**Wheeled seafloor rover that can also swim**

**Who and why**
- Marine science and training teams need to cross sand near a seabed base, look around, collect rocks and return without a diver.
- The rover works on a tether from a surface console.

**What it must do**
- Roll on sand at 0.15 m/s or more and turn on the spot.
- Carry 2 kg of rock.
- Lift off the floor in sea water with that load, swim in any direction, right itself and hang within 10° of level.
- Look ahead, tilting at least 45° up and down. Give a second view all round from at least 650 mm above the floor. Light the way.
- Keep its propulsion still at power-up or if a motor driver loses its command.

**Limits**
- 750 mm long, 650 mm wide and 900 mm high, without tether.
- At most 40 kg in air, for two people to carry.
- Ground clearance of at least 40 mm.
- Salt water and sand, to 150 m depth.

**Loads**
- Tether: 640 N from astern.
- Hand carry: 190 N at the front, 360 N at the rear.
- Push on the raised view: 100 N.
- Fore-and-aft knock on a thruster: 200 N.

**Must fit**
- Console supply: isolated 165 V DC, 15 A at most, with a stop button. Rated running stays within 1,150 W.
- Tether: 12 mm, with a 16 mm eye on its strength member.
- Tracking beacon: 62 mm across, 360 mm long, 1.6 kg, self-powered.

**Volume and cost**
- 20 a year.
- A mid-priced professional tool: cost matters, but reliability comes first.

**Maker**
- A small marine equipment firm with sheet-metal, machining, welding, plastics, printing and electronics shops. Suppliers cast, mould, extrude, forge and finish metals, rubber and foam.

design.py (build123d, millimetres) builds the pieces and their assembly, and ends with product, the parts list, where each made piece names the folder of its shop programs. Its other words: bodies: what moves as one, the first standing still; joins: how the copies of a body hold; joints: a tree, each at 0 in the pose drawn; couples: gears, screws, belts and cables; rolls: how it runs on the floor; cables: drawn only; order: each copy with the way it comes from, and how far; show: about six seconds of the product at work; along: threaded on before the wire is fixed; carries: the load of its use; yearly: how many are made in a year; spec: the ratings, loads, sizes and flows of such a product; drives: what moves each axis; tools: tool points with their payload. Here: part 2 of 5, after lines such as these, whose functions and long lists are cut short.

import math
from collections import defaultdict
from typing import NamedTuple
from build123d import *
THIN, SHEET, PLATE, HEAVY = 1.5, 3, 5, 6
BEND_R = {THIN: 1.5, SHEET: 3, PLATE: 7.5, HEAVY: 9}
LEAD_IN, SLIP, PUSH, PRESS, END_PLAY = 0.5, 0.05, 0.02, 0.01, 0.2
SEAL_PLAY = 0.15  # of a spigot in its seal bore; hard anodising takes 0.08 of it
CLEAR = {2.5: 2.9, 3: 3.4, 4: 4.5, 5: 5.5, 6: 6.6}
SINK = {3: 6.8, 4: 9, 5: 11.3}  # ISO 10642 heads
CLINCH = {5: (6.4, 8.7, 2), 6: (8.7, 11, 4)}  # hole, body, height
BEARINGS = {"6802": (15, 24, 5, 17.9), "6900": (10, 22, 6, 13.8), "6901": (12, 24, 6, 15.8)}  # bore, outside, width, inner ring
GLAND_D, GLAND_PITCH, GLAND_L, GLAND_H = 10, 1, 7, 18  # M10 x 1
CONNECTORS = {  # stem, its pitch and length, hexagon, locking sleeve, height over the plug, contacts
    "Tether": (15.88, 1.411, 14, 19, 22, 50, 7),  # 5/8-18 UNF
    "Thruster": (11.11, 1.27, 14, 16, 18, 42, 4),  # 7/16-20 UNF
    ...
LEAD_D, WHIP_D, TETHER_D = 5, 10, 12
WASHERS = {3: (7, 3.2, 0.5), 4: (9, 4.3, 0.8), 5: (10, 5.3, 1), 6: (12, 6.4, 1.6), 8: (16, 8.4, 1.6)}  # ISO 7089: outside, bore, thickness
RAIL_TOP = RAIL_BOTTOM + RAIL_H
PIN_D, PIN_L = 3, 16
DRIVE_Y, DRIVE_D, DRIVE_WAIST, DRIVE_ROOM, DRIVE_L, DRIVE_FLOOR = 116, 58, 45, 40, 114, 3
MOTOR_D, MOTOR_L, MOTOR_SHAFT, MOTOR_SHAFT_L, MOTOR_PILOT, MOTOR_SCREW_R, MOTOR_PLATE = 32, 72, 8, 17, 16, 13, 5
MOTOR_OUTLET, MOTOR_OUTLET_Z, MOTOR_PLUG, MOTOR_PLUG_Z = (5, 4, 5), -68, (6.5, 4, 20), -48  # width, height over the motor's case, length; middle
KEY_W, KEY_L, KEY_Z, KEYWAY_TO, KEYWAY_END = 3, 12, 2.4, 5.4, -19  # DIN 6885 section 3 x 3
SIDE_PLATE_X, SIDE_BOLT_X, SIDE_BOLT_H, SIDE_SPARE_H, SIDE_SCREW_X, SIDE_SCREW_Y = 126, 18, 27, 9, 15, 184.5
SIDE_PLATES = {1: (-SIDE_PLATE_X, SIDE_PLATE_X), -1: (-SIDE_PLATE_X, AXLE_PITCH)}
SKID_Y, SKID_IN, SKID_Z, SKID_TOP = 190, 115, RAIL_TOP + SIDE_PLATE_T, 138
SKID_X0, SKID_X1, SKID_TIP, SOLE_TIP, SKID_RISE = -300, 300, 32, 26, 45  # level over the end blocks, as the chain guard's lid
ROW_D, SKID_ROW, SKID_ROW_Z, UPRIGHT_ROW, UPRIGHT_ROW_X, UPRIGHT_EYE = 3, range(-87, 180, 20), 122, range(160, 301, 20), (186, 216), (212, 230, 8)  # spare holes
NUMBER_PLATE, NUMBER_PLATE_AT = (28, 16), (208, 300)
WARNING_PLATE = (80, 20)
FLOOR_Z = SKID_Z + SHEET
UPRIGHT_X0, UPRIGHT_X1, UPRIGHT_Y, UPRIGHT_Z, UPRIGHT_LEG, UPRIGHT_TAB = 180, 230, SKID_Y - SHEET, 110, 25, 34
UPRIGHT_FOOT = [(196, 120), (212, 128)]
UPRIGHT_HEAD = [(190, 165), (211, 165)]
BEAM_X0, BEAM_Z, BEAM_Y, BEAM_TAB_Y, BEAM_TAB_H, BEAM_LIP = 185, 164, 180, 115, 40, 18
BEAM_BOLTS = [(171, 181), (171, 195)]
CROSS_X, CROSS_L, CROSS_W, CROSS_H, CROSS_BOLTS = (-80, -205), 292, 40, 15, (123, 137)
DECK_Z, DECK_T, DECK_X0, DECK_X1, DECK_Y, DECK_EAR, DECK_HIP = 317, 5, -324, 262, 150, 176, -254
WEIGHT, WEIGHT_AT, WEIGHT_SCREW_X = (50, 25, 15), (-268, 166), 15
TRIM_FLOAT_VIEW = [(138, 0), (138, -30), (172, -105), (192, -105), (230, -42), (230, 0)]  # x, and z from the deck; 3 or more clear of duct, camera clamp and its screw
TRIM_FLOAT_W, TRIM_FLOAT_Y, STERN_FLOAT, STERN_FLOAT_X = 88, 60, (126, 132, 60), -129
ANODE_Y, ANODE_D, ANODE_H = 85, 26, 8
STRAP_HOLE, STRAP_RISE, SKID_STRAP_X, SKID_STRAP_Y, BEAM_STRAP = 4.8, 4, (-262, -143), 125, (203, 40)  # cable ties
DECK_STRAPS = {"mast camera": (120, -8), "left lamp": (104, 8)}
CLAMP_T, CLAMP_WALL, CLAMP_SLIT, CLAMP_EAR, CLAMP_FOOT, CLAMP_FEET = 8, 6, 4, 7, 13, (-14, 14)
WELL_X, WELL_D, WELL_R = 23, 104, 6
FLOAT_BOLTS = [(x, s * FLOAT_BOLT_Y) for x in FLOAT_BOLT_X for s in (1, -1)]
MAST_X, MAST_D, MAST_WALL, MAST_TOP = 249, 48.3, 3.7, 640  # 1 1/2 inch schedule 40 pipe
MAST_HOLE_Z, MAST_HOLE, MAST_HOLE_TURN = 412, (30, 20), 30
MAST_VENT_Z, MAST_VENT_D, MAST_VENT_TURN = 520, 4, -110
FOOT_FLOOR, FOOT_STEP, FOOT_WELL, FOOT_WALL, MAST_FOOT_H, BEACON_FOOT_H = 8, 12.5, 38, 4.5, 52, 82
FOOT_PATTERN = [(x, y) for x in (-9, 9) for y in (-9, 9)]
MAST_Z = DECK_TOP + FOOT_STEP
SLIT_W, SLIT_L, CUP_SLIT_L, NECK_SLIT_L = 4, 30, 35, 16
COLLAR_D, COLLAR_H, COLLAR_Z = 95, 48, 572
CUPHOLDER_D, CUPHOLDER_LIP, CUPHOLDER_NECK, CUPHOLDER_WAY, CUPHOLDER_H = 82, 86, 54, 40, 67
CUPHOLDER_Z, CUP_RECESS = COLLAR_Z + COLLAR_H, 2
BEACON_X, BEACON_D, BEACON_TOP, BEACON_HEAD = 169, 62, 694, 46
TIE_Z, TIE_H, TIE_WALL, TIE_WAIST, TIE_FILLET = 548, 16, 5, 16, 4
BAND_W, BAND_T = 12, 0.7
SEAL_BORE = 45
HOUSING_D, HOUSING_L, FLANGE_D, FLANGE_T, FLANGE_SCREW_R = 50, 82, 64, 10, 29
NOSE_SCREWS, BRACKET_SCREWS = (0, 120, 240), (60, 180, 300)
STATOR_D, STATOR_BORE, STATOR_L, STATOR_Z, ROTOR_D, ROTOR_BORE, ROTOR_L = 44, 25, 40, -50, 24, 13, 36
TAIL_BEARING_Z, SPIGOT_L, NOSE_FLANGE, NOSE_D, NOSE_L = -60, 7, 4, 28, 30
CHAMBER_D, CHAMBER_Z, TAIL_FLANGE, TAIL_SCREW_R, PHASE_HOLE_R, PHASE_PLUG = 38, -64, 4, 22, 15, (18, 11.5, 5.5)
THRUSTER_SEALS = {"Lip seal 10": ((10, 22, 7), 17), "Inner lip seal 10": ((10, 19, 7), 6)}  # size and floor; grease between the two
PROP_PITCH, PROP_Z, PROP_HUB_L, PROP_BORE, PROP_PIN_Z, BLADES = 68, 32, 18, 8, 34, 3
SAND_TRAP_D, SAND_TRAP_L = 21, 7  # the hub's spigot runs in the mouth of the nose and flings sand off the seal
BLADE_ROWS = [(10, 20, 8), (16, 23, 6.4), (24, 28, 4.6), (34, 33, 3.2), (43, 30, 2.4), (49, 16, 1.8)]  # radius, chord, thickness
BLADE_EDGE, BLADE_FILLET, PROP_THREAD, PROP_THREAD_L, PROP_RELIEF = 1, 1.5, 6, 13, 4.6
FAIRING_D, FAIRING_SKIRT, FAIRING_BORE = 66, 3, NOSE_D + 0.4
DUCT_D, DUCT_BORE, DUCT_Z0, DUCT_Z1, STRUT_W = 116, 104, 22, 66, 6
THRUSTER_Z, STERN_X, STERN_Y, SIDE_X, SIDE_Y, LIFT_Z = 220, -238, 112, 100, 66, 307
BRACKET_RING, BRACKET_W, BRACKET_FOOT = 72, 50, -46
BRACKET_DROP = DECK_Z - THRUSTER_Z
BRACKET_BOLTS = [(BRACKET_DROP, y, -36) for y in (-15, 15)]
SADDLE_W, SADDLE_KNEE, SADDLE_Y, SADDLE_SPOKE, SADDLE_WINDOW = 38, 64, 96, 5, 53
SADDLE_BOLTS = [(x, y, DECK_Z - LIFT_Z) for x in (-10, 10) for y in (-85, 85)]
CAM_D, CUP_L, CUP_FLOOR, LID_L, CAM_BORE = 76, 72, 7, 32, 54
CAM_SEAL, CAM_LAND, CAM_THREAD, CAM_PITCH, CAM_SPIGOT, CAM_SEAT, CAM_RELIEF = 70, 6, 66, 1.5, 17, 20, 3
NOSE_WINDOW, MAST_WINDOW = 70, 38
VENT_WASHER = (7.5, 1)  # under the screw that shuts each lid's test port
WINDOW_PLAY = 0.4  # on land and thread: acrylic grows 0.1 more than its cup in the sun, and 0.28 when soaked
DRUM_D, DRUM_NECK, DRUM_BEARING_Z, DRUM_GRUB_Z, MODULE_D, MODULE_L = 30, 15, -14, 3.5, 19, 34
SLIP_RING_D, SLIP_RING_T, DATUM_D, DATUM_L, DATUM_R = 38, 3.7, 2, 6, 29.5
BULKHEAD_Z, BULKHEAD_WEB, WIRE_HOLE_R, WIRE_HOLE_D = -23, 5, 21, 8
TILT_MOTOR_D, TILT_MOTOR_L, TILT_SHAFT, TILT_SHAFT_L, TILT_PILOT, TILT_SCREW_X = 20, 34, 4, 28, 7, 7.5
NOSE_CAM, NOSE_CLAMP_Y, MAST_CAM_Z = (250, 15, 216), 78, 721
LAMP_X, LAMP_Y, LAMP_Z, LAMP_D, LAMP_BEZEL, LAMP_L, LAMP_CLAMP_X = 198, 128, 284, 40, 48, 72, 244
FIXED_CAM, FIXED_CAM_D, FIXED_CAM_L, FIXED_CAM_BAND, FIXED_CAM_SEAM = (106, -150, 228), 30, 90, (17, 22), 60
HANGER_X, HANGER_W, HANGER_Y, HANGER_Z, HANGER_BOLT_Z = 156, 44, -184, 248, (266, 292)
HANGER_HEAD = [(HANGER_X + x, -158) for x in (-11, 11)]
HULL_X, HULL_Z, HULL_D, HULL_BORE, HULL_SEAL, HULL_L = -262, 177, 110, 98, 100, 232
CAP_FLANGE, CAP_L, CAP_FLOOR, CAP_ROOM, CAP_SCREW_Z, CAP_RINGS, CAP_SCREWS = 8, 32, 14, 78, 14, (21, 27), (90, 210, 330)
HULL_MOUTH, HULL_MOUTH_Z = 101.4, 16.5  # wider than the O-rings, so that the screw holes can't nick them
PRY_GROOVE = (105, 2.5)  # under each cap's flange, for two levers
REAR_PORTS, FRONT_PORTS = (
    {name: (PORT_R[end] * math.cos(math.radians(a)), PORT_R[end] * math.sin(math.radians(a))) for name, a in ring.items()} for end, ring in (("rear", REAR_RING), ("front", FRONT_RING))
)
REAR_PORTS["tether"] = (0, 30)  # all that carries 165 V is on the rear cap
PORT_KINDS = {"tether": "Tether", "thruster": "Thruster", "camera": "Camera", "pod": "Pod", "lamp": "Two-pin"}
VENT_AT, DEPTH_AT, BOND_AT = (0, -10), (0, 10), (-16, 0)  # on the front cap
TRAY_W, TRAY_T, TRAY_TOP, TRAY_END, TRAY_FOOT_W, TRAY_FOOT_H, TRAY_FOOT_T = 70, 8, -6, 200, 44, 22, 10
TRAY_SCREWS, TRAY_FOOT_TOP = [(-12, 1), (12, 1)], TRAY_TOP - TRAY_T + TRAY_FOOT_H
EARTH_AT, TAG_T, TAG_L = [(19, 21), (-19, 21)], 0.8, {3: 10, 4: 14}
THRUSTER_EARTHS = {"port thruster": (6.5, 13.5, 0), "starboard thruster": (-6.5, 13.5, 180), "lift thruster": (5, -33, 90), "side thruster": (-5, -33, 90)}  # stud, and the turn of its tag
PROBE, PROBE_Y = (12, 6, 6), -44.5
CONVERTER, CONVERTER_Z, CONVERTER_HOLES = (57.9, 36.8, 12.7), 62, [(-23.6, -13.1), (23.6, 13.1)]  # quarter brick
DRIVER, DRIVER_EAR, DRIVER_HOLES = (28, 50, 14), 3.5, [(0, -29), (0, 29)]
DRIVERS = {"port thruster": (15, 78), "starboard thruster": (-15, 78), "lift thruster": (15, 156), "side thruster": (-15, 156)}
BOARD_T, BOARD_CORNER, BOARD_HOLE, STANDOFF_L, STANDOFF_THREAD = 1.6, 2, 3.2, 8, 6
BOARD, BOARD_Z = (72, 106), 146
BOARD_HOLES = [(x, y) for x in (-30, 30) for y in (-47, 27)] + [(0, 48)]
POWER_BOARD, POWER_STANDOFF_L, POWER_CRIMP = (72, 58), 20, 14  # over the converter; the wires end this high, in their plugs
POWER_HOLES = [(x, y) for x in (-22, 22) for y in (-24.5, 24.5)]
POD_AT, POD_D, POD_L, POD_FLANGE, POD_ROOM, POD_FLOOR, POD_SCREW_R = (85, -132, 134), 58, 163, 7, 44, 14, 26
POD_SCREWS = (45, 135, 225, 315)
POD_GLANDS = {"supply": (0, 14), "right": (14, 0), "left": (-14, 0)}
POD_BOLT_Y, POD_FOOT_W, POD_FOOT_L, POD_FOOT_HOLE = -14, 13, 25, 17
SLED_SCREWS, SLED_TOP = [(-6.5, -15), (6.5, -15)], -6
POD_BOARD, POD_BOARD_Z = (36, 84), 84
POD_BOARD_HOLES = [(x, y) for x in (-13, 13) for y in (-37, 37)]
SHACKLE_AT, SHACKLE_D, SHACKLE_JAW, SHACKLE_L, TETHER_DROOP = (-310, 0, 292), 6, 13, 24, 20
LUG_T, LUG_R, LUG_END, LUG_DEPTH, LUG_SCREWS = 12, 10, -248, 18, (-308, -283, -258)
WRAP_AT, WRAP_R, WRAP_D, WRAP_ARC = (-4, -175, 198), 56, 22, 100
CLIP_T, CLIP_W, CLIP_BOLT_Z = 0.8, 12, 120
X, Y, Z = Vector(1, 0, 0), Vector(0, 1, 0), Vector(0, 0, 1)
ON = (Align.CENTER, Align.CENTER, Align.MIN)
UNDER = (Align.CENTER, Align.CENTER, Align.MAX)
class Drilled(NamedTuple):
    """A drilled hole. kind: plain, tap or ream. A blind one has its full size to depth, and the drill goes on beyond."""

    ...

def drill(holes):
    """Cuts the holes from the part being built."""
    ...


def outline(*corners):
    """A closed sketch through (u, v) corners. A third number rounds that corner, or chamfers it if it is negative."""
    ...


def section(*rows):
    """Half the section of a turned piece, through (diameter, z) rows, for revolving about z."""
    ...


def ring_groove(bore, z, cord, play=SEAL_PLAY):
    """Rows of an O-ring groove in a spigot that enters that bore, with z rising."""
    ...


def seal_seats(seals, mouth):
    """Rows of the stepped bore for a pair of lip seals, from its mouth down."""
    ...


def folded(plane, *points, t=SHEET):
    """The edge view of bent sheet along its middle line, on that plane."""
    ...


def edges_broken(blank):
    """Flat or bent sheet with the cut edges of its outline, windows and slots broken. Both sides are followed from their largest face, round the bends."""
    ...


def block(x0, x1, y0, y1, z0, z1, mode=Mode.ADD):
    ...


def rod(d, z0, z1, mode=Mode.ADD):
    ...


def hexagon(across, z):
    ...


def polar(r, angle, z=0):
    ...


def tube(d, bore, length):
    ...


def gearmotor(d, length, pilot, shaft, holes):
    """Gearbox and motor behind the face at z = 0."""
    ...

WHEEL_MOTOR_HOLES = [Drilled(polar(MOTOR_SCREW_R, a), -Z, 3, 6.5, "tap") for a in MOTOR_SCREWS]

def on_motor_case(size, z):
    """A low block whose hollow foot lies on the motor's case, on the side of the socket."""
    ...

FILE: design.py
def make_wheel_motor():
    """Its flying leads leave the end bell by an outlet at the side, so nothing stands on the back face."""
    case, outlet = gearmotor(MOTOR_D, MOTOR_L, MOTOR_PILOT, MOTOR_SHAFT, WHEEL_MOTOR_HOLES), on_motor_case(MOTOR_OUTLET, MOTOR_OUTLET_Z)
    with BuildPart() as part:
        add([case, outlet])
    return part.part


def make_motor_plug():
    """Plug and socket as mated, on their pad"""
    return on_motor_case(MOTOR_PLUG, MOTOR_PLUG_Z)


def make_wheel_motor_shaft():
    with BuildPart() as part:
        d, key = MOTOR_SHAFT - PUSH, KEY_W - PUSH
        revolve(section((0, -7.9), (d, -7.9), (d, MOTOR_SHAFT_L, -LEAD_IN), (0, MOTOR_SHAFT_L)), Axis.Z)
        block(0, KEYWAY_TO - 0.2, -key / 2, key / 2, KEY_Z, KEY_Z + KEY_L)
    return part.part


# ======== Frame; side is 1 on the left and -1 on the right

BOW_AT, BOW_D, BOW_L = (298, SKID_TOP - 7), 12, 2 * UPRIGHT_Y
FERRULE_D, FERRULE_BORE, FERRULE_L = 16, BOW_D + 0.2, 45
POD_FEET = [POD_AT[0] - POD_FOOT_HOLE, POD_AT[0] + POD_L + POD_FOOT_HOLE]


def skid(side):
    mid, flat = SKID_Z + SHEET / 2, SKID_Y - SHEET - BEND_R[SHEET]
    run, rise, _ = polar(SOLE_TIP, SKID_RISE)
    heel = SKID_Z + SHEET + BEND_R[SHEET]
    with BuildPart() as part:
        extrude(folded(Plane.YZ.offset(SKID_X0 + 8), (flat - 8, mid), (SKID_Y - SHEET / 2, mid), (SKID_Y - SHEET / 2, SKID_TOP)), SKID_X1 - SKID_X0 - 16, dir=X)
        # The sole turns up at both ends, and the wall is rounded to suit.
        extrude(folded(Plane.XZ.offset(-SKID_IN), (SKID_X0 - run, mid + rise), (SKID_X0, mid), (SKID_X1, mid), (SKID_X1 + run, mid + rise)), flat - 1 - SKID_IN, dir=Y)
        wall = outline((SKID_X0 - SKID_TIP, heel + 1, 26), (SKID_X1 + SKID_TIP, heel + 1, 26), (SKID_X1 + SKID_TIP, SKID_TOP, 3), (SKID_X0 - SKID_TIP, SKID_TOP, 3))
        extrude(Plane.XZ.offset(-UPRIGHT_Y) * wall, SHEET, dir=Y)
        # Room for the wheel drive
        with BuildSketch(Plane.XY.offset(SKID_Z)):
            with Locations((0, SKID_IN)):
                RectangleRounded(DRIVE_D, 20, 5)
        extrude(amount=SHEET, mode=Mode.SUBTRACT)
        in_wall = [(x + s * SIDE_BOLT_X, RAIL_TOP + SIDE_BOLT_H, CLINCH[5][0]) for x in SIDE_PLATES[side] for s in (1, -1)]
        in_wall += [(s * x, z, CLEAR[5]) for x, z in UPRIGHT_FOOT for s in (1, -1)] + [(*BOW_AT, CLEAR[4])]
        in_wall += [(WRAP_AT[0], CLIP_BOLT_Z, CLEAR[4])] * (side < 0)
        in_wall += [(x, SKID_ROW_Z, ROW_D) for x in SKID_ROW if all(abs(x - hole[0]) > 9 for hole in in_wall)]
        drill([Drilled((x, UPRIGHT_Y, z), Y, d, SHEET) for x, z, d in in_wall])
        in_sole = [(x, y, CLINCH[5][0]) for x in CROSS_X for y in CROSS_BOLTS] + [(WEIGHT_AT[0] + s * WEIGHT_SCREW_X, WEIGHT_AT[1], CLEAR[5]) for s in (1, -1)]
        in_sole += [(x, -POD_AT[1], CLEAR[5]) for x in POD_FEET if side < 0] + [(x, SKID_STRAP_Y, STRAP_HOLE) for x in SKID_STRAP_X]
        drill([Drilled((x, y, SKID_Z), Z, d, SHEET) for x, y, d in in_sole])
        if side < 0:
            mirror(about=Plane.XZ, mode=Mode.REPLACE)
    return part.part


def make_left_skid():
    return edges_broken(skid(1))


def make_right_skid():
    return edges_broken(skid(-1))


def upright(side):
    """As it stands at the front; turned half round, it serves the other side at the rear."""
    wall, leg, top = UPRIGHT_Y - SHEET / 2, UPRIGHT_X1 - SHEET / 2, DECK_Z - SHEET / 2
    with BuildPart() as part:
        extrude(folded(Plane.XY.offset(UPRIGHT_Z), (UPRIGHT_X0, wall), (leg, wall), (leg, UPRIGHT_Y - UPRIGHT_LEG)), DECK_Z - 9 - UPRIGHT_Z, dir=Z)
        extrude(folded(Plane.YZ.offset(UPRIGHT_X0), (wall, DECK_Z - 20), (wall, top), (UPRIGHT_Y - UPRIGHT_TAB, top)), UPRIGHT_X1 - 9 - UPRIGHT_X0, dir=X)
        drill([Drilled((x, UPRIGHT_Y, z), -Y, CLINCH[5][0], SHEET) for x, z in UPRIGHT_FOOT])
        drill([Drilled((x, y, DECK_Z), -Z, CLINCH[5][0], SHEET) for x, y in UPRIGHT_HEAD])
        drill([Drilled((UPRIGHT_X1, y, z), -X, CLEAR[5], SHEET) for y, z in BEAM_BOLTS])
        # The row beside the corner keeps 6 from the bend
        spare = [(x, z, ROW_D) for x in UPRIGHT_ROW_X for z in UPRIGHT_ROW] + [UPRIGHT_EYE] * (side > 0)
        drill([Drilled((x, UPRIGHT_Y, z), -Y, d, SHEET) for x, z, d in spare])
        if side < 0:
            mirror(about=Plane.XZ, mode=Mode.REPLACE)
    return part.part


def make_left_upright():
    return upright(1)


def make_right_upright():
    return upright(-1)


def make_number_plate():
    with BuildPart() as part:
        with BuildSketch():
            RectangleRounded(*NUMBER_PLATE, 2)
        extrude(amount=THIN)
    return part.part


def make_warning_plate():
    """Engraved: DO NOT HOIST BY THE TETHER. It is glued to the float's stern, over the shackle."""
    with BuildPart() as part:
        with BuildSketch():
            RectangleRounded(*WARNING_PLATE, 2)
        extrude(amount=THIN)
    return part.part


def make_cross_member():
    x, mid = (CROSS_W - SHEET) / 2, SHEET / 2
    with BuildPart() as part:
        extrude(folded(Plane.XZ, (-x, CROSS_H), (-x, mid), (x, mid), (x, CROSS_H)), CROSS_L / 2, both=True)
        drill([Drilled((0, s * y, 0), Z, CLEAR[5], SHEET) for y in CROSS_BOLTS for s in (1, -1)])
        drill([Drilled((0, y, 0), Z, CLEAR[4], SHEET) for y in CLAMP_FEET] + [Drilled((0, ANODE_Y, 0), Z, CLINCH[5][0], SHEET)])
    return part.part


def beam_blank():
    mid, back, face = BEAM_Z + SHEET / 2, BEAM_X0 + SHEET / 2, UPRIGHT_X1 - SHEET
    with BuildPart() as part:
        extrude(folded(Plane.XZ, (back, BEAM_Z + BEAM_LIP), (back, mid), (face - 9, mid)), BEAM_Y, both=True)
        drill([Drilled((*BEAM_STRAP, BEAM_Z), Z, STRAP_HOLE, SHEET)])
        for s in (1, -1):
            tab = folded(Plane.XZ.offset(-s * BEAM_TAB_Y), (face - 15, mid), (face - SHEET / 2, mid), (face - SHEET / 2, BEAM_Z + BEAM_TAB_H))
            extrude(tab, BEAM_Y - BEAM_TAB_Y, dir=s * Y)
            drill([Drilled((face, s * y, z), -X, CLINCH[5][0], SHEET) for y, z in BEAM_BOLTS])
            # An ear under each camera clamp
            y, tip = s * NOSE_CLAMP_Y, NOSE_CAM[0] + 23
            extrude(Plane.XY.offset(BEAM_Z) * outline((face - 10, y - 20), (tip, y - 10, 6), (tip, y + 10, 6), (face - 10, y + 20)), SHEET, dir=Z)
            drill([Drilled((NOSE_CAM[0] + x, y, BEAM_Z), Z, CLEAR[4], SHEET) for x in CLAMP_FEET])
    return part.part


def make_camera_beam():
    return edges_broken(beam_blank())


def make_camera_hanger():
    wall, top = HANGER_Y + PLATE / 2, DECK_Z - PLATE / 2
    with BuildPart() as part:
        extrude(folded(Plane.YZ.offset(HANGER_X), (wall, HANGER_Z), (wall, top), (HANGER_Y + 38, top), t=PLATE), HANGER_W / 2, both=True)
        drill([Drilled((HANGER_X, HANGER_Y, z), Y, CLEAR[4], PLATE) for z in HANGER_BOLT_Z])
        drill([Drilled((x, y, DECK_Z), -Z, CLINCH[5][0], PLATE) for x, y in HANGER_HEAD])
    return part.part


BOW_HOLES = [Drilled((0, 0, z), way, 4, 11, "tap", blind=True) for z, way in ((0, Z), (BOW_L, -Z))]


def make_bow_rod():
    with BuildPart() as part:
        rod(BOW_D, 0, BOW_L)
        drill(BOW_HOLES)
    return part.part


def make_bow_ferrule():
    return tube(FERRULE_D, FERRULE_BORE, FERRULE_L)


WEIGHT_HOLES = [Drilled((s * WEIGHT_SCREW_X, 0, 0), Z, 5, 9, "tap", blind=True) for s in (1, -1)]


def make_trim_weight():
    with BuildPart() as part:
        Box(*WEIGHT, align=ON)
        drill(WEIGHT_HOLES)
    return part.part


def make_trim_float():
    """Of the float's foam. Two under the deck, between side thruster and nose camera, bear the masts at the bow"""
    with BuildPart() as part:
        extrude(Plane.XZ * outline(*TRIM_FLOAT_VIEW), TRIM_FLOAT_W / 2, both=True)
    return part.part


def make_stern_float():
    """Of the float's foam. It lies under the deck and the bin, between the stern thrusters' intakes"""
    with BuildPart() as part:
        Box(*STERN_FLOAT, align=UNDER)
    return part.part


class Clamp(NamedTuple):
    """A slit ring about z, on a foot whose sole lies at x = stand, with tapped holes at the y of feet."""

    bore: float
    stand: float
    feet: tuple = CLAMP_FEET

    @property
    def pinch(self):
        return (-self.bore / 2 - CLAMP_WALL - 5, CLAMP_SLIT / 2 + CLAMP_EAR, 0)

    @property
    def holes(self):
        across = [Drilled((self.pinch[0], s * self.pinch[1], 0), -s * Y, CLEAR[4], CLAMP_EAR) for s in (1, -1)]
        return across + [Drilled((self.stand, y, 0), -X, 4, 8.5, "tap", blind=True) for y in self.feet]


HULL_CLAMP = Clamp(HULL_D, HULL_Z - FLOOR_Z - SHEET)
CAMERA_CLAMP = Clamp(CAM_D, NOSE_CAM[2] - BEAM_Z - SHEET)
LAMP_CLAMP = Clamp(LAMP_D, DECK_Z - LAMP_Z)
FIXED_CLAMP = Clamp(FIXED_CAM_D, FIXED_CAM[1] - HANGER_Y - PLATE, tuple(z - FIXED_CAM[2] for z in HANGER_BOLT_Z))


def ring_clamp(clamp):
    ear_x, ear_y, neck = clamp.pinch[0] - 6, clamp.pinch[1], min(clamp.bore / 2, 16)
    y0, y1, back = min(*clamp.feet, -14) - 7, max(clamp.feet) + 7, clamp.stand - CLAMP_FOOT
    foot = outline((0, -neck), (back, -neck), (back, y0, 2), (clamp.stand, y0), (clamp.stand, y1), (back, y1, 2), (back, neck), (0, neck))
    ears = outline((ear_x, -ear_y, 2), (0, -ear_y), (0, ear_y), (ear_x, ear_y, 2))
    with BuildPart() as part:
        with BuildSketch():
            Circle(clamp.bore / 2 + CLAMP_WALL)
            add([foot, ears])
            Circle(clamp.bore / 2 + 2 * SLIP, mode=Mode.SUBTRACT)
            Rectangle(-2 * ear_x, CLAMP_SLIT, align=(Align.MAX, Align.CENTER), mode=Mode.SUBTRACT)
        extrude(amount=CLAMP_T / 2, both=True)
        drill(clamp.holes)
    return part.part


def make_hull_clamp():
    return ring_clamp(HULL_CLAMP)


def make_camera_clamp():
    return ring_clamp(CAMERA_CLAMP)


def make_lamp_clamp():
    return ring_clamp(LAMP_CLAMP)


def make_fixed_camera_clamp():
    return ring_clamp(FIXED_CLAMP)


LUG_HOLES = [Drilled((x, 0, DECK_Z), -Z, 5, 12.5, "tap", blind=True) for x in LUG_SCREWS] + [Drilled((SHACKLE_AT[0], LUG_T / 2, SHACKLE_AT[2]), -Y, SHACKLE_D + 0.5, LUG_T)]


def make_tether_lug():
    """Stands along the pull under the deck's tail, so that its screws take the moment 50 apart."""
    x, _, z = SHACKLE_AT
    with BuildPart() as part:
        view = outline((x - LUG_R, DECK_Z), (x - LUG_R, z - LUG_R, LUG_R), (x + LUG_R, z - LUG_R, 2 * LUG_R), (LUG_END, DECK_Z - LUG_DEPTH, 3), (LUG_END, DECK_Z))
        extrude(Plane.XZ * view, LUG_T / 2, both=True)
        drill(LUG_HOLES)
    return part.part


def seat(at, z=Z, x=None):
    """The place at a point with its z, and its x if given, along these."""
    return Location(Plane(at, x_dir=x, z_dir=z))


def point(place, at=(0, 0, 0)):
    return (place * Pos(at)).position


# Each thruster's z points to its propeller, and its x to its bracket's foot.
THRUSTERS = {
    "port thruster": seat((STERN_X, STERN_Y, THRUSTER_Z), -X, Z),
    "starboard thruster": seat((STERN_X, -STERN_Y, THRUSTER_Z), -X, Z),
    "side thruster": seat((SIDE_X, SIDE_Y, THRUSTER_Z), Y, Z),
    "lift thruster": seat((WELL_X, 0, LIFT_Z), Z, -X),
}
THRUSTER_BOLTS = {name: SADDLE_BOLTS if name == "lift thruster" else BRACKET_BOLTS for name in THRUSTERS}
DECK_HANGS = [tuple(point(THRUSTERS[name], p))[:2] for name, bolts in THRUSTER_BOLTS.items() for p in bolts]
DECK_STANDS = [(e * x, s * y) for x, y in UPRIGHT_HEAD for e in (1, -1) for s in (1, -1)] + HANGER_HEAD
DECK_CLAMPS = [(LAMP_CLAMP_X, s * LAMP_Y + foot) for s in (1, -1) for foot in CLAMP_FEET]
DECK_LUG = [(x, 0) for x in LUG_SCREWS]
DECK_HOLES = [Drilled((x, y, DECK_T), -Z, CLEAR[d], DECK_T, sink=SINK[d]) for d, spots in ((5, DECK_HANGS + DECK_STANDS + DECK_LUG), (4, DECK_CLAMPS)) for x, y in spots]
FOOT_SCREWS = [(centre + x, y) for centre in (MAST_X, BEACON_X) for x, y in FOOT_PATTERN]


def deck_blank():
    tail = [(DECK_X0, 26, 6), (DECK_HIP, 60, 10), (DECK_HIP, DECK_Y, 10)]
    ears = [[(x0 - 10, DECK_Y, 4), (x0, DECK_EAR, 6), (x1, DECK_EAR, 6), (x1 + 10, DECK_Y, 4)] for x0, x1 in ((-224, -177), (132, 224))]
    side = [*tail, *ears[0], *ears[1], (DECK_X1, DECK_Y, 6)]
    rim = outline(*[(x, -y, r) for x, y, r in side], *side[::-1])
    windows = [(-105, 70, 110, 90), (-105, -70, 110, 90), (-210, 0, 50, 130), (185, 75, 80, 50), (185, -75, 80, 50), (92, -85, 56, 70), (92, 97, 56, 70)]  # x, y, length, width
    with BuildPart() as part:
        with BuildSketch():
            add(rim)
            with Locations((MAST_X, 0)):
                Circle(MAST_D / 2 + FOOT_WALL)
            with Locations((WELL_X, 0)):
                Circle(WELL_D / 2 + WELL_R, mode=Mode.SUBTRACT)
            for x, y, length, width in windows:
                with Locations((x, y)):
                    RectangleRounded(length, width, 12, mode=Mode.SUBTRACT)
            for d, spots in ((CLINCH[6][0], FLOAT_BOLTS), (CLINCH[5][0], FOOT_SCREWS), (STRAP_HOLE, DECK_STRAPS.values())):
                with Locations(*spots):
                    Circle(d / 2, mode=Mode.SUBTRACT)
        extrude(amount=DECK_T)
        drill(DECK_HOLES)
    return part.part


def make_deck():
    return edges_broken(deck_blank())


# ======== Thruster

HOUSING_HOLES = (
    [Drilled(polar(FLANGE_SCREW_R, a), -Z, 3, FLANGE_T, "tap") for a in NOSE_SCREWS + BRACKET_SCREWS]
    + [Drilled(polar(TAIL_SCREW_R, a, -HOUSING_L), Z, 3, 7, "tap", blind=True) for a in NOSE_SCREWS]
    + [Drilled((-PHASE_HOLE_R, 0, CHAMBER_Z), Z, LEAD_D + 0.5, STATOR_Z - CHAMBER_Z - 3)]
)
HOUSING_EARTH = Drilled(polar(PHASE_HOLE_R, 75, CHAMBER_Z), Z, 3, 6.5, "tap", blind=True)


def make_thruster_housing():
    """The stator's wires pass the web into a chamber under the tail cap, where they are plugged to the lead."""
    _, seat_d, width, _ = BEARINGS["6900"]
    floor, stop, mouth = TAIL_BEARING_Z + width, TAIL_BEARING_Z - END_PLAY, -SPIGOT_L - 1
    outside = [(0, CHAMBER_Z), (CHAMBER_D, CHAMBER_Z), (CHAMBER_D, -HOUSING_L, -0.8), (HOUSING_D, -HOUSING_L, -0.3), (HOUSING_D, -FLANGE_T), (FLANGE_D, -FLANGE_T, -0.3), (FLANGE_D, 0, -0.3)]
    bore = [(SEAL_BORE, 0, -0.8), (SEAL_BORE, mouth), (STATOR_D + SLIP, mouth - 1), (STATOR_D + SLIP, STATOR_Z), (STATOR_D - 4, STATOR_Z), (STATOR_D - 4, floor)]
    pocket = [(seat_d + PUSH, floor, -LEAD_IN), (seat_d + PUSH, stop), (seat_d - 4, stop), (seat_d - 4, TAIL_BEARING_Z - 1), (0, TAIL_BEARING_Z - 1)]
    with BuildPart() as part:
        revolve(section(*outside, *bore, *pocket), Axis.Z)
        drill([*HOUSING_HOLES, HOUSING_EARTH])
    return part.part


TAIL_Z, TAIL_RING_Z = -HOUSING_L - TAIL_FLANGE, SPIGOT_L / 2 - HOUSING_L
TAIL_CAP_HOLES = [Drilled(polar(TAIL_SCREW_R, a, TAIL_Z), Z, CLEAR[3], TAIL_FLANGE) for a in NOSE_SCREWS] + [
    Drilled((0, 0, TAIL_Z), Z, GLAND_D, TAIL_FLANGE + SPIGOT_L, "tap", fine=GLAND_PITCH)
]


def make_tail_cap():
    spigot, top = CHAMBER_D - SEAL_PLAY, SPIGOT_L - HOUSING_L
    with BuildPart() as part:
        flange = [(0, TAIL_Z), (HOUSING_D, TAIL_Z, -0.3), (HOUSING_D, -HOUSING_L), (spigot, -HOUSING_L)]
        revolve(section(*flange, *ring_groove(CHAMBER_D, TAIL_RING_Z, 1.5), (spigot, top, -LEAD_IN), (0, top)), Axis.Z)
        drill(TAIL_CAP_HOLES)
    return part.part


NOSE_HOLES = [Drilled(polar(FLANGE_SCREW_R, a, NOSE_FLANGE), -Z, CLEAR[3], NOSE_FLANGE) for a in NOSE_SCREWS]
NOSE_WAY = BEARINGS["6901"][0] + 1


def make_thruster_nose():
    """It is pushed by hand over the front bearing, which is on the shaft by then."""
    _, seat_d, width, _ = BEARINGS["6901"]
    spigot, shoulder, seals = SEAL_BORE - SEAL_PLAY, width - SPIGOT_L, seal_seats(THRUSTER_SEALS, NOSE_L)
    outside = [(spigot, -SPIGOT_L, -LEAD_IN), *ring_groove(SEAL_BORE, -SPIGOT_L / 2, 1.5), (spigot, 0), (FLANGE_D, 0), (FLANGE_D, NOSE_FLANGE, -0.3), (NOSE_D, NOSE_FLANGE, 1), (NOSE_D, NOSE_L, -LEAD_IN)]
    inside = [(NOSE_WAY, seals[-1][1]), (NOSE_WAY, shoulder + 1), (seat_d - 4, shoulder + 1), (seat_d - 4, shoulder), (seat_d + PUSH, shoulder), (seat_d + PUSH, -SPIGOT_L, -LEAD_IN)]
    with BuildPart() as part:
        revolve(section(*outside, *seals, *inside), Axis.Z)
        drill(NOSE_HOLES)
    return part.part


THRUSTER_SHAFT_HOLES = [Drilled((PROP_BORE / 2, 0, PROP_PIN_Z), -X, PIN_D, PROP_BORE, "ream")]
ROTOR_Z = STATOR_Z + (STATOR_L - ROTOR_L) / 2
TRACK_D, TRACK_END, PROP_THREAD_Z = BEARINGS["6900"][0], PROP_Z - SAND_TRAP_L, PROP_Z + PROP_HUB_L + 2


def thruster_shaft_section(stock=0):
    """The seals' track, with this stock on its diameter, is plunge-ground and hard-chromed. The front bearing passes over it freely."""
    rear, front, track = BEARINGS["6900"][0] + PRESS / 2, BEARINGS["6901"][0] + PRESS / 2, TRACK_D + stock
    tail, core, end, relief, tip = TAIL_BEARING_Z + BEARINGS["6900"][2], ROTOR_BORE - SLIP, PROP_BORE - 0.2, PROP_RELIEF, PROP_THREAD_Z + PROP_THREAD_L
    motor = [(0, TAIL_BEARING_Z), (rear, TAIL_BEARING_Z, -LEAD_IN), (rear, tail), (core, tail, -0.3), (core, ROTOR_Z + ROTOR_L), (15, ROTOR_Z + ROTOR_L), (15, -SPIGOT_L, -0.3)]
    seats = [(front, -SPIGOT_L), (front, 0, -LEAD_IN), (track, 0), (track, TRACK_END, -LEAD_IN)]
    prop = [(end, TRACK_END), (end, PROP_THREAD_Z - 2), (relief, PROP_THREAD_Z - 2), (relief, PROP_THREAD_Z), (PROP_THREAD, PROP_THREAD_Z), (PROP_THREAD, tip, -0.8), (0, tip)]
    return section(*motor, *seats, *prop)


def make_thruster_shaft():
    with BuildPart() as part:
        revolve(thruster_shaft_section(), Axis.Z)
        drill(THRUSTER_SHAFT_HOLES)
    return part.part


def make_phase_plug():
    """Plug and socket as mated"""
    length, width, height = PHASE_PLUG
    with BuildPart() as part:
        Box(length, width, height, align=UNDER)
        chamfer(part.edges().filter_by(Axis.X).group_by(Axis.Y)[-1], 1.5)
    return part.part


def make_stator():
    with BuildPart() as part:
        rod(STATOR_D, 0, STATOR_L)
        Hole(STATOR_BORE / 2)
        with PolarLocations(STATOR_BORE / 2, 9):
            Box(4, 1.6, STATOR_L, align=ON, mode=Mode.SUBTRACT)
    return part.part


def blade_section(chord, thickness):
    """An ellipse grown all round, so that both edges stay BLADE_EDGE thick and it runs either way."""
    a, b, turns = (chord - BLADE_EDGE) / 2, (thickness - BLADE_EDGE) / 2, [polar(1, angle) for angle in range(0, 360, 15)]
    with BuildSketch() as sketch:
        with BuildLine():
            Spline(*[Vector(a * x, b * y) + Vector(b * x, a * y).normalized() * BLADE_EDGE / 2 for x, y, _ in turns], periodic=True)
        make_face()
    return sketch.sketch


def make_propeller():
    """At 60 N and 0.65 N m a blade's root, 22 x 6.9, bears about 5 MPa; the fatigue limit of sintered nylon is 15."""
    rows = []
    for r, chord, thickness in BLADE_ROWS:
        lean = min(math.atan(PROP_PITCH / math.tau / r), math.radians(36))
        rows.append(Plane((r, 0, PROP_HUB_L / 2), x_dir=(0, math.cos(lean), math.sin(lean)), z_dir=X) * blade_section(chord, thickness))
    with BuildPart() as blade:
        loft(rows)
    with BuildPart() as part:
        rod(NOSE_D, 0, PROP_HUB_L)
        with PolarLocations(0, BLADES, 60):
            add(blade.part)
        fillet(part.edges().filter_by(GeomType.BSPLINE).filter_by(lambda edge: math.hypot((edge @ 0.5).X, (edge @ 0.5).Y) < NOSE_D / 2 + 0.1), BLADE_FILLET)
        rod(SAND_TRAP_D, -SAND_TRAP_L, 0)
        Hole(PROP_BORE / 2)
        block(-PIN_L / 2 - 0.5, PIN_L / 2 + 0.5, -PIN_D / 2 - 0.1, PIN_D / 2 + 0.1, -SAND_TRAP_L, PROP_PIN_Z - PROP_Z + PIN_D / 2 + 0.3, Mode.SUBTRACT)
    return part.part


FAIRING_SEAT = NOSE_FLANGE + FAIRING_SKIRT


def make_fairing():
    """Leads the jet round the housing's flange."""
    with BuildPart() as part:
        revolve(section((FAIRING_BORE, NOSE_FLANGE, -1.2), (FAIRING_D, NOSE_FLANGE), (FAIRING_D, FAIRING_SEAT), (FAIRING_BORE + 2, NOSE_L), (FAIRING_BORE, NOSE_L)), Axis.Z)
        for d, z in ((CLEAR[3], NOSE_FLANGE), (WASHERS[3][0] + 1.5, FAIRING_SEAT)):
            drill([Drilled(polar(FLANGE_SCREW_R, a, z), Z, d, NOSE_L) for a in NOSE_SCREWS])
    return part.part

def make_duct():
    hub, rim = make_fairing(), DUCT_D / 2 - 2
    strut = outline((NOSE_D / 2 + 4, FAIRING_SEAT), (FAIRING_D / 2 - 1, FAIRING_SEAT), (rim, DUCT_Z0 + 1), (rim, DUCT_Z0 + 8), (NOSE_D / 2 + 4, DUCT_Z0))
    with BuildPart() as part:
        add(hub)
        revolve(section((DUCT_BORE + 5, DUCT_Z0, 1.2), (DUCT_D, DUCT_Z0, 1.5), (DUCT_D, DUCT_Z0 + 14, 40), (DUCT_BORE + 6, DUCT_Z1, 1), (DUCT_BORE, DUCT_Z1, 1), (DUCT_BORE, DUCT_Z0 + 9, 20)), Axis.Z)
        for angle in BRACKET_SCREWS:
            extrude(Rot(0, 0, angle) * (Plane.XZ * strut), STRUT_W / 2, both=True)
    return part.part


def eye_holes(t):
    return [Drilled(polar(FLANGE_SCREW_R, a, -FLANGE_T), -Z, CLEAR[3], t) for a in BRACKET_SCREWS]


def thruster_eye(d, t):
    """Adds the ring that the housing's flange is screwed to. With three screws out, thruster and lead draw out through it."""
    rod(d, -FLANGE_T - t, -FLANGE_T)
    drill([Drilled((0, 0, -FLANGE_T), -Z, HOUSING_D + 0.8, t), *eye_holes(t)])


def make_thruster_bracket():
    web, foot = -FLANGE_T - HEAVY / 2, BRACKET_DROP - HEAVY / 2
    with BuildPart() as part:
        extrude(folded(Plane.XZ, (0, web), (foot, web), (foot, BRACKET_FOOT), t=HEAVY), BRACKET_W / 2, both=True)
        thruster_eye(BRACKET_RING, HEAVY)
        drill([Drilled(p, -X, CLINCH[5][0], HEAVY) for p in BRACKET_BOLTS])
    return part.part


def make_lift_saddle():
    """Its eye lies in the lee of the fairing, and only four spokes cross the jet."""
    web, foot = -FLANGE_T - SHEET / 2, DECK_Z - LIFT_Z - SHEET / 2
    with BuildPart() as part:
        extrude(folded(Plane.YZ, (-SADDLE_Y, foot), (-SADDLE_KNEE, foot), (-SADDLE_KNEE, web), (SADDLE_KNEE, web), (SADDLE_KNEE, foot), (SADDLE_Y, foot)), SADDLE_W / 2, both=True)
        with BuildSketch(Plane.XY.offset(web)):
            RectangleRounded(SADDLE_W - 2 * SADDLE_SPOKE, 2 * SADDLE_WINDOW, 5)
        extrude(amount=SHEET, both=True, mode=Mode.SUBTRACT)
        thruster_eye(FAIRING_D, SHEET)
        drill([Drilled(p, -Z, CLINCH[5][0], SHEET) for p in SADDLE_BOLTS])
    return part.part


# ======== Cameras

# Seal land, M66 x 1.5 thread and relief, from the mouth down
CAM_MOUTH = [
    (CAM_SEAL, -CAM_LAND - 0.5), (CAM_THREAD, -CAM_LAND - 0.5),
    (CAM_THREAD, CAM_RELIEF - CAM_SEAT), (CAM_THREAD + 0.6, CAM_RELIEF - CAM_SEAT), (CAM_THREAD + 0.6, -CAM_SEAT),
]
DATUM_HOLE = Drilled((0, DATUM_R, -CAM_SEAT), -Z, DATUM_D, DATUM_L - 2.5, "ream", blind=True)  # its pin clocks the bulkhead, and so the encoder's zero
CUP_HOLES = [Drilled((0, 0, -CUP_L), Z, GLAND_D, CUP_FLOOR, "tap", fine=GLAND_PITCH), DATUM_HOLE]


def camera_mouth(z):
    return [(CAM_D, z, -0.3), (CAM_SEAL, z, -0.8), *CAM_MOUTH]


def make_camera_cup():
    """Its rim stops short of the window's shoulder, so that the window clamps the bulkhead."""
    with BuildPart() as part:
        revolve(section((0, -CUP_L), (CAM_D, -CUP_L, 2), *camera_mouth(-END_PLAY), (CAM_BORE, -CAM_SEAT, -0.3), (CAM_BORE, CUP_FLOOR - CUP_L), (0, CUP_FLOOR - CUP_L)), Axis.Z)
        drill(CUP_HOLES)
    return part.part


LID_FLOOR, WINDOW_RELIEF, WINDOW_CREST = CAM_SEAT + 2, CAM_THREAD - 2.2 - WINDOW_PLAY, CAM_THREAD - WINDOW_PLAY / 2
LID_PORT = Drilled((0, 0, -LID_L), Z, 3, LID_L - LID_FLOOR - BEARINGS["6901"][2] - 1, "tap")


def make_camera_lid():
    _, seat_d, width, _ = BEARINGS["6901"]
    deep = LID_FLOOR + width
    with BuildPart() as part:
        pocket = [(CAM_BORE, -CAM_SEAT), (CAM_BORE, -LID_FLOOR), (seat_d - PRESS, -LID_FLOOR, -LEAD_IN), (seat_d - PRESS, -deep), (seat_d - 4, -deep), (seat_d - 4, -deep - 1), (0, -deep - 1)]
        revolve(section((0, -LID_L), (CAM_D, -LID_L, 2), *camera_mouth(0), *pocket), Axis.Z)
        drill([LID_PORT])
    return part.part


def make_vent_screw():
    """With its bonded washer; z = 0 is on the lid."""
    across, thick = VENT_WASHER
    screw = button_screw(LID_PORT.d, LID_PORT.depth + thick)
    with BuildPart() as part:
        rod(across, 0, thick)
        with Locations((0, 0, thick)):
            add(screw)
    return part.part


def window(length):
    """A clear ring, its middle at z = 0, that screws into the cup and the lid."""
    z, land, relief = length / 2, CAM_SEAL - WINDOW_PLAY, WINDOW_RELIEF
    end = [(CAM_D, z), (land, z), *ring_groove(CAM_SEAL, z + CAM_LAND / 2, 1.5, WINDOW_PLAY), (land, z + CAM_LAND, -0.3), (relief, z + CAM_LAND), (relief, z + CAM_LAND + CAM_RELIEF)]
    end += [(WINDOW_CREST, z + CAM_LAND + CAM_RELIEF), (WINDOW_CREST, z + CAM_SPIGOT, -1), (CAM_BORE, z + CAM_SPIGOT)]
    with BuildPart() as part:
        revolve(section(*end, *[(d, -z, *edge) for d, z, *edge in end[::-1]]), Axis.Z)
    return part.part


def make_nose_window():
    return window(NOSE_WINDOW)


def make_mast_window():
    return window(MAST_WINDOW)


BULKHEAD_HOLES = [Drilled((s * TILT_SCREW_X, 0, BULKHEAD_Z), Z, CLEAR[2.5], BULKHEAD_WEB) for s in (1, -1)] + [
    Drilled((-WIRE_HOLE_R, 0, BULKHEAD_Z), Z, WIRE_HOLE_D, -CAM_SPIGOT - BULKHEAD_Z),
    Drilled((0, DATUM_R, -CAM_SEAT), Z, DATUM_D + 0.1, CAM_SEAT - CAM_SPIGOT),
]
TILT_MOTOR_HOLES = [Drilled((s * TILT_SCREW_X, 0, 0), -Z, 2.5, 4.5, "tap") for s in (1, -1)]


def make_camera_bulkhead():
    _, seat_d, width, _ = BEARINGS["6901"]
    top, web, pilot, rim, bore = DRUM_BEARING_Z + width, BULKHEAD_Z + BULKHEAD_WEB, CAM_BORE - 0.1, CAM_THREAD - 2.5, TILT_PILOT + 0.1
    outside = [(pilot, BULKHEAD_Z, -LEAD_IN), (pilot, -CAM_SEAT), (rim, -CAM_SEAT), (rim, -CAM_SPIGOT), (seat_d + 6, -CAM_SPIGOT), (seat_d + 6, top, -LEAD_IN)]
    inside = [(seat_d - PRESS, top, -LEAD_IN), (seat_d - PRESS, DRUM_BEARING_Z), (seat_d - 3, DRUM_BEARING_Z), (seat_d - 3, web), (bore, web), (bore, BULKHEAD_Z)]
    with BuildPart() as part:
        revolve(section(*outside, *inside), Axis.Z)
        drill(BULKHEAD_HOLES)
    return part.part


DRUM_SOCKET = Drilled((0, 0, DRUM_BEARING_Z), Z, TILT_SHAFT, BULKHEAD_Z + TILT_SHAFT_L + 0.5 - DRUM_BEARING_Z, "ream", blind=True)


def drum_holes(length):
    return [
        Drilled((DRUM_D / 2, 0, length / 2), -X, MODULE_D, DRUM_D),
        Drilled((0, DRUM_D / 2, length / 2), -Y, 3, (DRUM_D - MODULE_D) / 2 + 1, "tap"),
        Drilled((DRUM_D / 2, 0, DRUM_GRUB_Z), -X, 3, DRUM_D / 2 - 1, "tap"),
    ]


def drum(length):
    """Carries the camera module across its middle, between two bearings."""
    d, width = BEARINGS["6901"][0] - PUSH, BEARINGS["6901"][2]
    low, high = DRUM_BEARING_Z + width, length + LID_FLOOR - END_PLAY
    with BuildPart() as part:
        barrel = [(DRUM_NECK, low), (DRUM_NECK, 0), (DRUM_D, 0, -LEAD_IN), (DRUM_D, high - 6, -LEAD_IN), (DRUM_NECK, high - 6), (DRUM_NECK, high)]
        revolve(section((0, DRUM_BEARING_Z), (d, DRUM_BEARING_Z, -LEAD_IN), (d, low), *barrel, (d, high), (d, high + width, -LEAD_IN), (0, high + width)), Axis.Z)
        drill([DRUM_SOCKET, *drum_holes(length)])
    return part.part


def make_nose_drum():
    return drum(NOSE_WINDOW)


def make_mast_drum():
    return drum(MAST_WINDOW)


def make_tilt_motor():
    return gearmotor(TILT_MOTOR_D, TILT_MOTOR_L, TILT_PILOT, TILT_SHAFT, TILT_MOTOR_HOLES)


def make_camera_module():
    d, end = MODULE_D - 0.1, MODULE_L / 2
    with BuildPart() as part:
        revolve(section((0, -end), (d, -end, -LEAD_IN), (d, end - 2), (14, end - 2), (14, end + 3), (10, end + 3), (8, end + 1.5), (0, end + 1.5)), Axis.Z)
    return part.part


def make_fixed_camera():
    d, length, (low, high), seam = FIXED_CAM_D, FIXED_CAM_L, FIXED_CAM_BAND, FIXED_CAM_SEAM
    with BuildPart() as part:
        barrel = [(d, 0, 3), (d, low), (d + 2, low), (d + 2, high), (d, high), (d, seam - 1), (d - 2, seam), (d, seam + 1), (d, length, -1)]
        revolve(section((0, -10), (12, -10), (16, -5), (16, 0), *barrel, (d - 6, length), (d - 6, length - 2), (0, length - 2)), Axis.Z)
        extrude(hexagon(19, 0), -5)
    return part.part


def make_lamp():
    with BuildPart() as part:
        bezel = [(LAMP_D, LAMP_L - 20), (LAMP_BEZEL, LAMP_L - 16), (LAMP_BEZEL, LAMP_L, 2), (LAMP_D, LAMP_L), (LAMP_D, LAMP_L - 4), (LAMP_D - 4, LAMP_L - 4), (10, LAMP_L - 18), (0, LAMP_L - 18)]
        revolve(section((0, -8), (9, -8), (12, 0), (LAMP_D, 0, 6), *bezel), Axis.Z)
    return part.part


def make_lamp_glass():
    with BuildPart() as part:
        revolve(section((0, LAMP_L - 4), (LAMP_D, LAMP_L - 4), (LAMP_D, LAMP_L + 4, 4), (0, LAMP_L + 4)), Axis.Z)
    return part.part


# ======== Mast and beacon

MAST_HOLES = [Drilled(polar(MAST_D / 2, MAST_VENT_TURN - MAST_HOLE_TURN, MAST_VENT_Z - MAST_Z), -Vector(polar(1, MAST_VENT_TURN - MAST_HOLE_TURN)), MAST_VENT_D, 10)]
FOOT_HOLES = [Drilled((x, y, 0), Z, CLEAR[5], FOOT_FLOOR) for x, y in FOOT_PATTERN]


def mast_hole():
    """The upright oval by which the camera's lead leaves the mast."""
    with BuildSketch(Plane.YZ) as sketch:
        with Locations((0, MAST_HOLE_Z - MAST_Z)):
            SlotOverall(*MAST_HOLE, rotation=90)
    return sketch.sketch


def make_mast():
    with BuildPart() as part:
        rod(MAST_D, 0, MAST_TOP - MAST_Z)
        Hole(MAST_D / 2 - MAST_WALL)
        extrude(mast_hole(), MAST_D, dir=X, mode=Mode.SUBTRACT)
        drill(MAST_HOLES)
    return part.part


def slit(z, length):
    """A round-ended slit that runs this far each way from a socket's mouth, so that a band can draw it shut."""
    with BuildSketch(Plane.YZ) as sketch:
        with Locations((0, z)):
            SlotOverall(2 * length, SLIT_W, rotation=90)
    return sketch.sketch


def foot_d(d):
    return round(d + 2 * FOOT_WALL)


def foot(d, height):
    with BuildPart() as part:
        bore = d + 0.2
        revolve(section((0, 0), (foot_d(d), 0, -LEAD_IN), (foot_d(d), height, 1.5), (bore, height, -1), (bore, FOOT_STEP), (FOOT_WELL, FOOT_STEP), (FOOT_WELL, FOOT_FLOOR), (0, FOOT_FLOOR)), Axis.Z)
        extrude(slit(height, SLIT_L), d, dir=X, mode=Mode.SUBTRACT)
        drill(FOOT_HOLES)
    return part.part


def make_mast_foot():
    return foot(MAST_D, MAST_FOOT_H)


def make_beacon_foot():
    return foot(BEACON_D, BEACON_FOOT_H)


def make_mast_head():
    stop, floor, pipe, cup = MAST_TOP - CUPHOLDER_Z, MAST_CAM_Z - CUP_L - CUPHOLDER_Z, MAST_D + 0.2, CAM_D + 0.2
    outside = [(CUPHOLDER_NECK, 0, -LEAD_IN), (CUPHOLDER_NECK, floor - 6), (CUPHOLDER_LIP, floor - 6, 1), (CUPHOLDER_LIP, floor), (CUPHOLDER_D, floor + 2), (CUPHOLDER_D, CUPHOLDER_H, -LEAD_IN)]
    inside = [(cup, CUPHOLDER_H, -LEAD_IN), (cup, floor), (CAM_D - 8, floor), (CAM_D - 8, floor - CUP_RECESS), (CUPHOLDER_WAY, floor - CUP_RECESS), (CUPHOLDER_WAY, stop), (pipe, stop), (pipe, 0, -LEAD_IN)]
    with BuildPart() as part:
        revolve(section(*outside, *inside), Axis.Z)
        for z, length in ((CUPHOLDER_H, CUP_SLIT_L), (0, NECK_SLIT_L)):
            extrude(slit(z, length), CAM_D, both=True, mode=Mode.SUBTRACT)
    return part.part


def make_mast_collar():
    with BuildPart() as part:
        revolve(section((MAST_D + 0.2, 0), (COLLAR_D, 0, 3), (COLLAR_D, COLLAR_H, 3), (MAST_D + 0.2, COLLAR_H)), Axis.Z)
    return part.part


TIE_SCREW_X = (BEACON_X + BEACON_D / 2 + MAST_X - MAST_D / 2) / 2


def make_mast_tie():
    """Two bands in one; a screw through the slit waist draws both tight."""
    with BuildPart() as part:
        with BuildSketch() as plan:
            for more, width, mode in ((TIE_WALL, TIE_WAIST, Mode.ADD), (0.1, SLIT_W, Mode.SUBTRACT)):
                for x, d in ((MAST_X, MAST_D), (BEACON_X, BEACON_D)):
                    with Locations((x - TIE_SCREW_X, 0)):
                        Circle(d / 2 + more, mode=mode)
                Rectangle(MAST_D, width, mode=mode)
            fillet(plan.vertices().filter_by(lambda corner: abs(abs(corner.Y) - TIE_WAIST / 2) < 0.01), TIE_FILLET)
        extrude(amount=TIE_H)
        drill([Drilled((0, -TIE_WAIST / 2, TIE_H / 2), Y, CLEAR[4], TIE_WAIST)])
    return part.part


BEACON_L = BEACON_TOP - BEACON_HEAD - MAST_Z


def make_beacon():
    seam, ring = BEACON_L - 30, BEACON_L - 10
    with BuildPart() as part:
        body = [(0, 0), (BEACON_D, 0, -1), (BEACON_D, seam - 1), (BEACON_D - 2, seam), (BEACON_D, seam + 1), (BEACON_D, ring)]
        revolve(section(*body, (BEACON_D + 2, ring, -LEAD_IN), (BEACON_D + 2, BEACON_L, -LEAD_IN), (0, BEACON_L)), Axis.Z)
        # The heads of the end cap's screws
        with PolarLocations(BEACON_D / 2, 6, 30), Locations((0, 0, seam - 5)):
            Cylinder(2.5, 2, rotation=(0, 90, 0))
    return part.part


def make_beacon_transducer():
    with BuildPart() as part:
        revolve(section((0, 0), (BEACON_D, 0), (BEACON_D, BEACON_HEAD, 3), (0, BEACON_HEAD)), Axis.Z)
    return part.part


def band_clamp(d):
    """A worm-drive band, its worm on the +x side."""
    with BuildPart() as part:
        Cylinder(d / 2 + BAND_T, BAND_W)
        block(d / 2 - 1, d / 2 + 4, -8, 8, -BAND_W / 2, BAND_W / 2)
        with Locations(Plane((d / 2 + 4.5, 0, 0), z_dir=Y)):
            rod(9, -8, 8)
            rod(7, 8, 14)
        Hole(d / 2)
    return part.part


# ======== Electronics housing and pod

HULL_HOLES = [Drilled(polar(HULL_D / 2, a, z), -Vector(polar(1, a)), CLEAR[4], 6) for a in CAP_SCREWS for z in (CAP_SCREW_Z, HULL_L - CAP_SCREW_Z)]
CAP_RIM_HOLES = [Drilled(polar(HULL_MOUTH / 2, a, CAP_SCREW_Z), -Vector(polar(1, a)), 4, 7, "tap", blind=True) for a in CAP_SCREWS]
ANODE_HOLE = Drilled((0, 0, 0), Z, 5, 9.5, "tap", blind=True)


def port_kind(name):
    return PORT_KINDS[name.split()[-1]]


def port_holes(ports):
    return [Drilled((x, y, 0), Z, CONNECTORS[port_kind(name)][0], CAP_FLOOR, "tap", fine=CONNECTORS[port_kind(name)][1]) for name, (x, y) in ports.items()]


def floor_holes(spots, d=4, depth=8.5):
    return [Drilled((x, y, CAP_FLOOR), -Z, d, depth, "tap", blind=True) for x, y, *_ in spots]


FRONT_CAP_HOLES = port_holes(FRONT_PORTS) + [Drilled((x, y, 0), Z, GLAND_D, CAP_FLOOR, "tap", fine=GLAND_PITCH) for x, y in (VENT_AT, DEPTH_AT)] + floor_holes([BOND_AT])
REAR_CAP_HOLES = port_holes(REAR_PORTS) + [ANODE_HOLE] + floor_holes(TRAY_SCREWS + EARTH_AT)
EARTH_STUD_HOLES = floor_holes(THRUSTER_EARTHS.values(), 3, HOUSING_EARTH.depth)


def make_hull_tube():
    mouth = [(HULL_SEAL, HULL_MOUTH_Z + 2.3), (HULL_MOUTH, HULL_MOUTH_Z + 0.3), (HULL_MOUTH, CAP_FLANGE, -LEAD_IN)]
    end = [(HULL_BORE, CAP_L + 3), (HULL_SEAL, CAP_L + 1), *mouth, (HULL_D, CAP_FLANGE, -LEAD_IN)]
    with BuildPart() as part:
        revolve(section(*end, *[(d, HULL_L - z, *edge) for d, z, *edge in end[::-1]]), Axis.Z)
        drill(HULL_HOLES)
    return part.part


def hull_cap(holes):
    spigot, pilot, (neck, pry) = HULL_SEAL - SEAL_PLAY, HULL_MOUTH - SEAL_PLAY - SLIP, PRY_GROOVE
    step = [(HULL_D, CAP_FLANGE - pry), (neck, CAP_FLANGE - pry), (neck, CAP_FLANGE), (pilot, CAP_FLANGE), (pilot, HULL_MOUTH_Z), (spigot, HULL_MOUTH_Z)]
    grooves = [row for z in CAP_RINGS for row in ring_groove(HULL_SEAL, z, 2.5)]
    with BuildPart() as part:
        revolve(section((0, 0), (HULL_D, 0, -1), *step, *grooves, (spigot, CAP_L, -1), (CAP_ROOM, CAP_L, -LEAD_IN), (CAP_ROOM, CAP_FLOOR), (0, CAP_FLOOR)), Axis.Z)
        drill(CAP_RIM_HOLES + holes)
    return part.part


def make_front_cap():
    return hull_cap(FRONT_CAP_HOLES)


def make_rear_cap():
    return hull_cap(REAR_CAP_HOLES + EARTH_STUD_HOLES)


def on_tray(x, z, lift=0):
    return seat((x, TRAY_TOP + lift, z), Y, X)


def under_tray(x, z):
    return seat((x, TRAY_TOP - TRAY_T, z), -Y, X)


TRAY_MODULES = [("Converter", on_tray(0, CONVERTER_Z), CONVERTER_HOLES)] + [("Thruster driver", under_tray(*at), DRIVER_HOLES) for at in DRIVERS.values()]
BOARD_FEET, POWER_FEET = ([point(on_tray(0, z), p) for p in holes] for z, holes in ((BOARD_Z, BOARD_HOLES), (CONVERTER_Z, POWER_HOLES)))
TRAY_SPOTS = [point(place, p) for _, place, holes in TRAY_MODULES for p in holes] + BOARD_FEET + POWER_FEET
TRAY_HOLES = [Drilled((p.X, TRAY_TOP, p.Z), -Y, 3, TRAY_T, "tap") for p in TRAY_SPOTS] + [Drilled((x, y, CAP_FLOOR), Z, CLEAR[4], TRAY_FOOT_T) for x, y in TRAY_SCREWS]


def make_tray():
    """Leads the modules' 34 W through its foot, on thermal paste, into the rear cap; its far end runs 40 K over the sea."""
    with BuildPart() as part:
        block(-TRAY_W / 2, TRAY_W / 2, TRAY_TOP - TRAY_T, TRAY_TOP, CAP_FLOOR, TRAY_END)
        block(-TRAY_FOOT_W / 2, TRAY_FOOT_W / 2, TRAY_TOP - TRAY_T, TRAY_FOOT_TOP, CAP_FLOOR, CAP_FLOOR + TRAY_FOOT_T)
        drill(TRAY_HOLES)
    return part.part


def holed_slab(size, holes):
    with BuildPart() as part:
        with BuildSketch():
            RectangleRounded(*size[:2], BOARD_CORNER)
            with Locations(*holes):
                Circle(BOARD_HOLE / 2, mode=Mode.SUBTRACT)
        extrude(amount=size[2])
    return part.part


def make_control_board():
    return holed_slab((*BOARD, BOARD_T), BOARD_HOLES)


def make_power_board():
    return holed_slab((*POWER_BOARD, BOARD_T), POWER_HOLES)


def make_wheel_board():
    return holed_slab((*POD_BOARD, BOARD_T), POD_BOARD_HOLES)


def make_leak_probe():
    with BuildPart() as part:
        Box(*PROBE, align=ON)
    return part.part


def make_thruster_driver():
    base = holed_slab((DRIVER[0] - 10, DRIVER[1] + 16, DRIVER_EAR), DRIVER_HOLES)
    with BuildPart() as part:
        Box(*DRIVER, align=ON)
        fillet(part.edges().filter_by(Axis.Z), 2)
        add(base)
    return part.part


POD_CAP_L = POD_FLANGE + SPIGOT_L
POD_CAN_HOLES = [Drilled(polar(POD_SCREW_R, a, POD_FLANGE), Z, 3, 7, "tap", blind=True) for a in POD_SCREWS] + [Drilled((0, POD_BOLT_Y, POD_L), -Z, 5, 8.5, "tap", blind=True)]
POD_CAP_HOLES = (
    [Drilled(polar(POD_SCREW_R, a), Z, CLEAR[3], POD_FLANGE) for a in POD_SCREWS]
    + [Drilled((x, y, 0), Z, GLAND_D, POD_CAP_L, "tap", fine=GLAND_PITCH) for x, y in POD_GLANDS.values()]
    + [Drilled((0, POD_BOLT_Y, 0), Z, 5, 8.5, "tap", blind=True)]
    + [Drilled((x, y, POD_CAP_L), -Z, 3, 7.5, "tap", blind=True) for x, y in SLED_SCREWS]
)


def make_pod_can():
    with BuildPart() as part:
        bore = [(0, POD_L - POD_FLOOR), (POD_ROOM, POD_L - POD_FLOOR), (POD_ROOM, POD_CAP_L + 2), (SEAL_BORE, POD_CAP_L + 1), (SEAL_BORE, POD_FLANGE, -0.8)]
        revolve(section(*bore, (POD_D, POD_FLANGE), (POD_D, POD_L, 4), (0, POD_L)), Axis.Z)
        drill(POD_CAN_HOLES)
    return part.part
